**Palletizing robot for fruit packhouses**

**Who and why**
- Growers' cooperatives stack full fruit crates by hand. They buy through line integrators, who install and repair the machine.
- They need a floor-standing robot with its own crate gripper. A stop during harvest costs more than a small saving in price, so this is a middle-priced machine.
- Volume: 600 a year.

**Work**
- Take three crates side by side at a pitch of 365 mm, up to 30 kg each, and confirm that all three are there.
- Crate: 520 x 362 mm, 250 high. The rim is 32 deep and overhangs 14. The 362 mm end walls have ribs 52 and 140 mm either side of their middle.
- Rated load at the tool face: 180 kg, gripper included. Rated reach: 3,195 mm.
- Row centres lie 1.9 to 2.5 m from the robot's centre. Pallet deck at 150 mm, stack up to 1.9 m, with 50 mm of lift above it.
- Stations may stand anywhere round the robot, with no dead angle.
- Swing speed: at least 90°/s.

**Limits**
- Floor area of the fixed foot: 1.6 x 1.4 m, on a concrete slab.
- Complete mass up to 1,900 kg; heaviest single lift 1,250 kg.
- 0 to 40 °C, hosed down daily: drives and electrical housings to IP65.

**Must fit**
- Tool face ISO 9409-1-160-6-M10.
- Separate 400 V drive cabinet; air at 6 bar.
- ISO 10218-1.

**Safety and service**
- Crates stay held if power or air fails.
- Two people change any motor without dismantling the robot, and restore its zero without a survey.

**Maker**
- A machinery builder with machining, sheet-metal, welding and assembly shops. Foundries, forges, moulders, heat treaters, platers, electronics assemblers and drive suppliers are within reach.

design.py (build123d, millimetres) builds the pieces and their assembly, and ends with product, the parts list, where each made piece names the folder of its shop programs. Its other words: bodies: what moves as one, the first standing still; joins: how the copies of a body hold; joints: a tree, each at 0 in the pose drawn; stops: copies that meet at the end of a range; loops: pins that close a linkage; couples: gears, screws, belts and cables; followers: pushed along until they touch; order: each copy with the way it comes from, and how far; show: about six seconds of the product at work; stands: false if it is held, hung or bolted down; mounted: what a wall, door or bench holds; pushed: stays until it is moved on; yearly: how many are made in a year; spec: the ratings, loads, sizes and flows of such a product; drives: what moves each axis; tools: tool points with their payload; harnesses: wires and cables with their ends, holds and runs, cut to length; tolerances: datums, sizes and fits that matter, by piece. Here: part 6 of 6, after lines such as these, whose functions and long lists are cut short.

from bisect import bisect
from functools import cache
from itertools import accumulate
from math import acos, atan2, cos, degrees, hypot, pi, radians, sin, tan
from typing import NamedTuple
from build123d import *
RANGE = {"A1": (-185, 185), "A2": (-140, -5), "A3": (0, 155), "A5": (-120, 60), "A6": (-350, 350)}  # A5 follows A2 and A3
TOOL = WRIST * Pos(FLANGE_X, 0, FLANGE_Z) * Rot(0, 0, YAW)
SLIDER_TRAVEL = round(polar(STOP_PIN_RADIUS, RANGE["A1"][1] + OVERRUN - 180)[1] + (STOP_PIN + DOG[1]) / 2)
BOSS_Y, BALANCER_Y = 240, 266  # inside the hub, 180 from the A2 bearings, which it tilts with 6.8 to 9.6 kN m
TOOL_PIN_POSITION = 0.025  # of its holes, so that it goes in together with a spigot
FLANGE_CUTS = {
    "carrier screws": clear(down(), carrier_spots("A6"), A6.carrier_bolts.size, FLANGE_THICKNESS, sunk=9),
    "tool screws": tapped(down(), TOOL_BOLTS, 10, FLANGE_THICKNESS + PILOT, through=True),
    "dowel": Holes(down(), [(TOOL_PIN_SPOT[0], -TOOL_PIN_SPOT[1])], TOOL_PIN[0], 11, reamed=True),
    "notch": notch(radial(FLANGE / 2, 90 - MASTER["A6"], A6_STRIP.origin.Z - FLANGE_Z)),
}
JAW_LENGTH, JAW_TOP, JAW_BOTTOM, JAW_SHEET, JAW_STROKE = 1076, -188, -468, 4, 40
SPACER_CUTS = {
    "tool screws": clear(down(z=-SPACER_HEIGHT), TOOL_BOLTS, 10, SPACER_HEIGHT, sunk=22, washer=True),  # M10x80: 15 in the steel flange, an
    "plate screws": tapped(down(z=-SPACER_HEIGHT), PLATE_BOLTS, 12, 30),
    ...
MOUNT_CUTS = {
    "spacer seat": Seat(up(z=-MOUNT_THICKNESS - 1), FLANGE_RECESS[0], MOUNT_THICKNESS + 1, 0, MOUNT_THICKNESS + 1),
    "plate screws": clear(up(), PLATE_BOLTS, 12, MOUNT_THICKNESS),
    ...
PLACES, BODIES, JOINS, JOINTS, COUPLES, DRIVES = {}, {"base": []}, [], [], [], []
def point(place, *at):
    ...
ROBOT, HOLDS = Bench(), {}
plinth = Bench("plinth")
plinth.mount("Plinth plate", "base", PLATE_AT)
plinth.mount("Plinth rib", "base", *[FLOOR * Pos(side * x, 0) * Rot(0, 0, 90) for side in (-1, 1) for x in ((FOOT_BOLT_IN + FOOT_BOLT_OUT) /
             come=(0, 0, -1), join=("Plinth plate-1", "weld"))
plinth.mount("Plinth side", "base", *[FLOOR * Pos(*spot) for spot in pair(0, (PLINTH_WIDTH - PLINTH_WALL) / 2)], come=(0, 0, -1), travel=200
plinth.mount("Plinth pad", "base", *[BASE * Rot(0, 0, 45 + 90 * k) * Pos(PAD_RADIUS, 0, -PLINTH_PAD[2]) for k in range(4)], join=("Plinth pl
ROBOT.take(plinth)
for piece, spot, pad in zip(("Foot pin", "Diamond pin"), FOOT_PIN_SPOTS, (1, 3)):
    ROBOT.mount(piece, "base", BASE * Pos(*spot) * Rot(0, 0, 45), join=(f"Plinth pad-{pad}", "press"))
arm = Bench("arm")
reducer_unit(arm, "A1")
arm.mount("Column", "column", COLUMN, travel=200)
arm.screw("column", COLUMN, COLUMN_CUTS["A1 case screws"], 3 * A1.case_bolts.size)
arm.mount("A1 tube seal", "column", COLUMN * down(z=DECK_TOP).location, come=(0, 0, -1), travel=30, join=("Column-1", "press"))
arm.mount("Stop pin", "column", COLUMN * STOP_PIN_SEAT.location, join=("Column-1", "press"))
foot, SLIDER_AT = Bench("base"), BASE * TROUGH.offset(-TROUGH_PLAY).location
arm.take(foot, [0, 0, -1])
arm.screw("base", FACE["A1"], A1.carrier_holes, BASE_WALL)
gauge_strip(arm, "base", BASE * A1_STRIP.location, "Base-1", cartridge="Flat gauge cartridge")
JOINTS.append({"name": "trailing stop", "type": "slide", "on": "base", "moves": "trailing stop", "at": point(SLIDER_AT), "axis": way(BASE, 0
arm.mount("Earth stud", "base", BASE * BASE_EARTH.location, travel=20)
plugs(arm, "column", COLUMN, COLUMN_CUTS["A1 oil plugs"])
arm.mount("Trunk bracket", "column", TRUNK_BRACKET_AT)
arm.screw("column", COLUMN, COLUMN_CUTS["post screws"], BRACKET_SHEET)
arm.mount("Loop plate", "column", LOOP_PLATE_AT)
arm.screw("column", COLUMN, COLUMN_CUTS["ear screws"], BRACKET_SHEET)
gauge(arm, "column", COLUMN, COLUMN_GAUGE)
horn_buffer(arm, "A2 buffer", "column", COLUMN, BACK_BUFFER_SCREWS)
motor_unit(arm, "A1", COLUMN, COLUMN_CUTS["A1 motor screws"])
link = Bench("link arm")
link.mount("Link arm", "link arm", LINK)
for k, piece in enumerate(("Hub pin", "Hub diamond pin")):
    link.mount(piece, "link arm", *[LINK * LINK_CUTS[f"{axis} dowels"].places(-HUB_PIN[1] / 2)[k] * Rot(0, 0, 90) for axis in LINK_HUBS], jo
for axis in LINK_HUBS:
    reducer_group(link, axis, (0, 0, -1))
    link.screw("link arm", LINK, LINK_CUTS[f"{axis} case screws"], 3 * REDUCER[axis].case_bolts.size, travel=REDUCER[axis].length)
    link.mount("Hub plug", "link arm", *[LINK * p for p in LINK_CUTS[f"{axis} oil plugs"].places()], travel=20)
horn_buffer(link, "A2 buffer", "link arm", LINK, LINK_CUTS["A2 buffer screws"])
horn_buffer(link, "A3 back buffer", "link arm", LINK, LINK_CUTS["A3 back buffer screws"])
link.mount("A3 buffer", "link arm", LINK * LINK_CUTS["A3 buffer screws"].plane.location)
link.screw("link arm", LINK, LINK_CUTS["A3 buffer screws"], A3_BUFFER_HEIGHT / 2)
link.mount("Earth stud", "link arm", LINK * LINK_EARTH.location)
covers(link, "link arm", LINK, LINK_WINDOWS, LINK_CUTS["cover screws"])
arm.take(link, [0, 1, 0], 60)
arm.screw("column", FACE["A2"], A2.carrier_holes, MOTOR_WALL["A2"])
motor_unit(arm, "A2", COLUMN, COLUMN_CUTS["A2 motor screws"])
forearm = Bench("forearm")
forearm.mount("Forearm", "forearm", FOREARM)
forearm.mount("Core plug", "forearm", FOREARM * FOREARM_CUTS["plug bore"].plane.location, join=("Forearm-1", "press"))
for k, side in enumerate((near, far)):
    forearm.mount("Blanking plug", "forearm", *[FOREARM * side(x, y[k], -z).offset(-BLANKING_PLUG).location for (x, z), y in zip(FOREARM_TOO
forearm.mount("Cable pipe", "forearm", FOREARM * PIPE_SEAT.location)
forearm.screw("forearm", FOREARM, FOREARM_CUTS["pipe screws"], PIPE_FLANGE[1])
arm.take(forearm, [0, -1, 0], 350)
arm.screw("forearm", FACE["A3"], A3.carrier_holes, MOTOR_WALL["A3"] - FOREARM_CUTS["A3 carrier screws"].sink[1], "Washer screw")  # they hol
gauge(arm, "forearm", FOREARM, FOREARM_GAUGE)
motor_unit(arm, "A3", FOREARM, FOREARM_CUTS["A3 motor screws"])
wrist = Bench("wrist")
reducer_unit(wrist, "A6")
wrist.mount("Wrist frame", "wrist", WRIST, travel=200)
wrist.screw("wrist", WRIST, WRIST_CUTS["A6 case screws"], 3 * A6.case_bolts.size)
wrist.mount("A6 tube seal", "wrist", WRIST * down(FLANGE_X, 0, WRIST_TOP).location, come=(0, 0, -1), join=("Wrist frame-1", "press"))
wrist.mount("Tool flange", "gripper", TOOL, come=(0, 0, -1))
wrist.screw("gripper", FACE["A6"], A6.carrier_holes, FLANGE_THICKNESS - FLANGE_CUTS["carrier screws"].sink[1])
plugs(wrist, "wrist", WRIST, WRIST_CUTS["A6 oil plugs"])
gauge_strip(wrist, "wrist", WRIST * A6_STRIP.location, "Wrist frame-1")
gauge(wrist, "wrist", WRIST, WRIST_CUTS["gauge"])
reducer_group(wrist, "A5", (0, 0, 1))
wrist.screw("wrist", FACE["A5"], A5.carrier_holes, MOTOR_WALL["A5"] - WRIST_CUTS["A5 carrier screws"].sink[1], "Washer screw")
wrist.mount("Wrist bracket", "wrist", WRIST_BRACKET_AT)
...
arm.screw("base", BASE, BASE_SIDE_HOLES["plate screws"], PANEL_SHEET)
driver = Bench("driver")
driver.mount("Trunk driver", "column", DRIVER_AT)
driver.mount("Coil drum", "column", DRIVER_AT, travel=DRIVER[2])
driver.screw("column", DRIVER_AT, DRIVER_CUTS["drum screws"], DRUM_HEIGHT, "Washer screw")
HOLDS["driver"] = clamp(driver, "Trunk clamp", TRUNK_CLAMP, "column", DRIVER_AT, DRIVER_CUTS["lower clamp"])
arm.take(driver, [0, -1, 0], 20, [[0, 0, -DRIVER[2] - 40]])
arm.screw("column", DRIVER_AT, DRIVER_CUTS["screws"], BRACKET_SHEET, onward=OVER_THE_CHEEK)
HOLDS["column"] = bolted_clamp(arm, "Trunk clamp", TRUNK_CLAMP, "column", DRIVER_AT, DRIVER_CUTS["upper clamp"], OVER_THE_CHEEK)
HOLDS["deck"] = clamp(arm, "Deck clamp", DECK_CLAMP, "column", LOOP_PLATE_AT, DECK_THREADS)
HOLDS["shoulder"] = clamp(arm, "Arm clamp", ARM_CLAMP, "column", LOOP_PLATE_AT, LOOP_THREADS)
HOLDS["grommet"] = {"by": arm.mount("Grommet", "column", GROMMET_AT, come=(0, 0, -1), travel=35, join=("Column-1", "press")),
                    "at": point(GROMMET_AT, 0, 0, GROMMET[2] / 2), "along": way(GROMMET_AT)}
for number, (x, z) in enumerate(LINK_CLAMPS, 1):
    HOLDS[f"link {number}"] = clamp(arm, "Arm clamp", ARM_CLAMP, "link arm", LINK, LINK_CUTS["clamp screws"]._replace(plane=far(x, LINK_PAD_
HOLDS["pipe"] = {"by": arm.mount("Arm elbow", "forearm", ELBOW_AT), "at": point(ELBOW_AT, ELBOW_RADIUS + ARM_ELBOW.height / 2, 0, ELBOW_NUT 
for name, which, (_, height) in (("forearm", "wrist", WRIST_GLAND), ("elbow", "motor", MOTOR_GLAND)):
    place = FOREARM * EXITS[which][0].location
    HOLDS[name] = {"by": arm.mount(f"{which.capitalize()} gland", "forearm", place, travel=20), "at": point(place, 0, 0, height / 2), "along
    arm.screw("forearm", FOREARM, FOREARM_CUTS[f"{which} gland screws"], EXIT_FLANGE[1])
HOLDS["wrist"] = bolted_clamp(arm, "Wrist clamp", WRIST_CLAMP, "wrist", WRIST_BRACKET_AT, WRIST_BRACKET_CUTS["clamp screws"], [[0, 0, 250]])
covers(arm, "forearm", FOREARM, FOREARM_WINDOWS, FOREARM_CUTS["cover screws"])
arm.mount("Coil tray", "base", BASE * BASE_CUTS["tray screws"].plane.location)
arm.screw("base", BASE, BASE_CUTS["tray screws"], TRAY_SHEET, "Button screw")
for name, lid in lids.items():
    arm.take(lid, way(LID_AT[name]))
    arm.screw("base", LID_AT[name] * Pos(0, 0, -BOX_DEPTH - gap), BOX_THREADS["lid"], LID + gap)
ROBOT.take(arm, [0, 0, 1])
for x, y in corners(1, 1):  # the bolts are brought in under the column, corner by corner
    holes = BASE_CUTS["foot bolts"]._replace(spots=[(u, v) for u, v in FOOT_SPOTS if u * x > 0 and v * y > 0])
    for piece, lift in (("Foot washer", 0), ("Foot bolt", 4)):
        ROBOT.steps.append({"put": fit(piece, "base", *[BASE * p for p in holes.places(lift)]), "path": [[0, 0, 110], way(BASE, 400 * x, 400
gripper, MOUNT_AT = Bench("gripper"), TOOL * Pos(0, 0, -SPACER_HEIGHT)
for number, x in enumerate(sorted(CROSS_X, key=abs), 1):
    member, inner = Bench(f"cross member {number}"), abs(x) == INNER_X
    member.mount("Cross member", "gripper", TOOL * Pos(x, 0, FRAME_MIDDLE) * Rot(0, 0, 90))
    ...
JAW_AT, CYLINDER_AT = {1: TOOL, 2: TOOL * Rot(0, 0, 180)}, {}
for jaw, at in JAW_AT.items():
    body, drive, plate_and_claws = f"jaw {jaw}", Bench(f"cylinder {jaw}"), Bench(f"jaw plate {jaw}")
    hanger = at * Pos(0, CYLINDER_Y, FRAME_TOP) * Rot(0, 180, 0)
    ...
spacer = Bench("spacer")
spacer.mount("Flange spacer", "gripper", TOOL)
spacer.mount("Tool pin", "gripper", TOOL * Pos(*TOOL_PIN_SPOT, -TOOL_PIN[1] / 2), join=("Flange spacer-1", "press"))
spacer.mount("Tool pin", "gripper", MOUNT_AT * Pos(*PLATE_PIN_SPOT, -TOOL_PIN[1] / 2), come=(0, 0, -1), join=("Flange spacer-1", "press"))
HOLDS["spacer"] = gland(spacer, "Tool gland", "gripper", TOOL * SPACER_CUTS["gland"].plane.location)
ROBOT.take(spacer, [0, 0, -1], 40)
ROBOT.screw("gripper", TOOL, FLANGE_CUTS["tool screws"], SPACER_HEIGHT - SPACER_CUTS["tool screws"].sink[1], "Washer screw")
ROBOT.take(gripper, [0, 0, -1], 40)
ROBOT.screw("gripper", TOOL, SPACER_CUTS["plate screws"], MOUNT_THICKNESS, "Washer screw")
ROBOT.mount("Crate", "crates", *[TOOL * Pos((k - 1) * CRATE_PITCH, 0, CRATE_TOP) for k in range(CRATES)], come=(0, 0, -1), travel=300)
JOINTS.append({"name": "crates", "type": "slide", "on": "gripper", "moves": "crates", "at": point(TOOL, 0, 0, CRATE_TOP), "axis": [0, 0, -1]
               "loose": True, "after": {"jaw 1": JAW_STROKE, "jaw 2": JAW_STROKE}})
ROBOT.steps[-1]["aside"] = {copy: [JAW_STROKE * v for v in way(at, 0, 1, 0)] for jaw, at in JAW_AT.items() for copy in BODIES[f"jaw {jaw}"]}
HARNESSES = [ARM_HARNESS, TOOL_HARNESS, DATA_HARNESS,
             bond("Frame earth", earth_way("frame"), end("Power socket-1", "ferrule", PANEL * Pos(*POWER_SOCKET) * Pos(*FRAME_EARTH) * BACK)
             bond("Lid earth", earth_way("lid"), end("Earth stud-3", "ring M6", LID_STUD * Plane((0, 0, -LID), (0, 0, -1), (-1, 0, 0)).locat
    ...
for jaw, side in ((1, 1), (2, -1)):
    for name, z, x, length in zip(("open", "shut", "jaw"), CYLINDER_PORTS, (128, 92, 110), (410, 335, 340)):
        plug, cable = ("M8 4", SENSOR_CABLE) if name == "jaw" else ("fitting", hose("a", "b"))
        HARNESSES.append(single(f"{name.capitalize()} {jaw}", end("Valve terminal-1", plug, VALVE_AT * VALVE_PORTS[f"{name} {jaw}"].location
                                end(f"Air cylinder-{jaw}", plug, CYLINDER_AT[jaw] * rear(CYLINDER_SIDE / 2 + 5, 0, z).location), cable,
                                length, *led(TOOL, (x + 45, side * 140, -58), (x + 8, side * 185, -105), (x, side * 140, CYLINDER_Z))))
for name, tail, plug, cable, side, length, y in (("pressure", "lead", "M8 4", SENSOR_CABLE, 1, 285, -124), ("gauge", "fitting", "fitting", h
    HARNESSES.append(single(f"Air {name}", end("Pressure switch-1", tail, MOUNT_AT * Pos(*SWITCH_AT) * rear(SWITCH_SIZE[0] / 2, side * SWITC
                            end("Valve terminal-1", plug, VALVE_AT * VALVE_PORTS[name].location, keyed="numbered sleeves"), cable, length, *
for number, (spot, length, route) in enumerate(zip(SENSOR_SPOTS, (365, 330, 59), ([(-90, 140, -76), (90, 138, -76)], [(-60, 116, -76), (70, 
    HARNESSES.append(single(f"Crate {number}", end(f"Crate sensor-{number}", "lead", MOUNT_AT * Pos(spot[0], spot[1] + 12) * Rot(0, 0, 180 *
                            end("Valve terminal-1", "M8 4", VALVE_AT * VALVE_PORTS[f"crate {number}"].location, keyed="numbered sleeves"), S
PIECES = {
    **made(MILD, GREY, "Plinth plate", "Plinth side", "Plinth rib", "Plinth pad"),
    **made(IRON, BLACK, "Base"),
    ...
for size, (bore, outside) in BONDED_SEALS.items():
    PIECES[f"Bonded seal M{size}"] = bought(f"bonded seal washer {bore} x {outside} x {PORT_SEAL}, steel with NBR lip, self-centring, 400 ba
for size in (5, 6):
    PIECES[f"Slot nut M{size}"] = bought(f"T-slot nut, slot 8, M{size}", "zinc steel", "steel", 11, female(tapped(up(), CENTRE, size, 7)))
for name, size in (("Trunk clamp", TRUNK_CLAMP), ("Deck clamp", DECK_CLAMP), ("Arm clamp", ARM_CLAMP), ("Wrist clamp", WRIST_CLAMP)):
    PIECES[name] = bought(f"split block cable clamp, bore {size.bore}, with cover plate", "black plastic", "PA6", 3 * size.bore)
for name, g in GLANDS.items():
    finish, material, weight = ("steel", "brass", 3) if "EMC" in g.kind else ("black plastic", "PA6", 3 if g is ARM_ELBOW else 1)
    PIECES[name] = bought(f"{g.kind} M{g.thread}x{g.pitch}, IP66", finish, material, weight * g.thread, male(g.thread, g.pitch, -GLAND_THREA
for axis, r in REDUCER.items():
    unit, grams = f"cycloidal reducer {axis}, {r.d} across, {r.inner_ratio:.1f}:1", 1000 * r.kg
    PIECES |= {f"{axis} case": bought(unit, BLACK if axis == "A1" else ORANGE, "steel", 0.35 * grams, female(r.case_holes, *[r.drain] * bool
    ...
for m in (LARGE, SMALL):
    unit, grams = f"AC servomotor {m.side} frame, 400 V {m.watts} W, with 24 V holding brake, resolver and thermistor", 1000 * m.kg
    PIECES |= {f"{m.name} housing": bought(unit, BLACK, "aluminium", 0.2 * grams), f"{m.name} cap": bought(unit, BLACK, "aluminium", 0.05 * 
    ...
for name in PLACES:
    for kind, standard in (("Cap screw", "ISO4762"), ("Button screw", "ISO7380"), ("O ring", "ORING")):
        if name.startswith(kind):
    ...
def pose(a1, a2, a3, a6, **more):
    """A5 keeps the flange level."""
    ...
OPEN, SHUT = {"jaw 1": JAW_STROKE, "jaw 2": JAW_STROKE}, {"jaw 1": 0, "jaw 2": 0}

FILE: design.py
product = {
    "name": "Five-axis palletizing robot with crate gripper",
    "yearly": 600,
    "pieces": PIECES,
    "bodies": BODIES,
    "joins": JOINS,
    "joints": sorted(JOINTS, key=lambda joint: (joint["name"] not in RANGE, joint["name"] if joint["name"] in RANGE else "")),
    "couples": COUPLES,
    "loops": [{"between": ["balancer rod", "link arm"], "at": point(LEVER_AT, 0, 0, BALANCER_Y - BOSS_Y), "axis": [0, 1, 0]}],
    "followers": [{"joint": "trailing stop", "between": ["Trailing stop-1", "Stop pin-1"], "pushed": True}],
    "stops": [*({"joint": f"jaw {jaw}", "at": end, "between": [f"Cylinder rod-{jaw}", f"Air cylinder-{jaw}"]} for jaw in JAW_AT for end in (0, JAW_STROKE)),
              *({"joint": "trailing stop", "at": side * SLIDER_TRAVEL, "between": ["Trailing stop-1", f"A1 buffer-{number}"]} for number, side in enumerate((-1, 1), 1))],
    "drives": DRIVES,  # rated: at standstill, without end. That of A2 is the motor's share: of 11.0 kN m at full reach, the counterbalance takes 6.6
    "tools": [{"on": "Tool flange-1", "at": point(TOOL), "payload_kg": 180}],
    "tolerances": {piece: {"features": [{"at": point(holes.places()[0], 0, 0, -holes.depth / 2), "position": TOOL_PIN_POSITION} for name, holes in cuts.items() if "dowel" in name]}
                   for piece, cuts in (("Tool flange", FLANGE_CUTS), ("Flange spacer", SPACER_CUTS), ("Mount plate", MOUNT_CUTS))},
    "harnesses": HARNESSES,
    "order": ROBOT.steps,
    "stands": False,
    "mounted": ["Plinth plate-1"],  # on five floor anchors through its holes, which belong to the building; without them it tips at full reach
    "show": [{"move": pose(30, -78, 92, 30), "seconds": 1.4},
             {"move": pose(30, -47, 97, 30), "seconds": 1.0},
             {"move": OPEN, "seconds": 0.4},
             {"move": SHUT, "seconds": 0.4},
             {"move": pose(30, -78, 92, 30), "seconds": 0.8},
             {"move": pose(-75, -60, 50, -75), "seconds": 1.4},
             {"move": dict.fromkeys(RANGE, 0), "seconds": 1.2}],
    # IP65 holds for the drives, both boxes and the gripper's valves and sensors; base, column and link arm are open and drain
    "spec": {"grams": 1093000 + 490000 + 70000, "ip": 65},
}
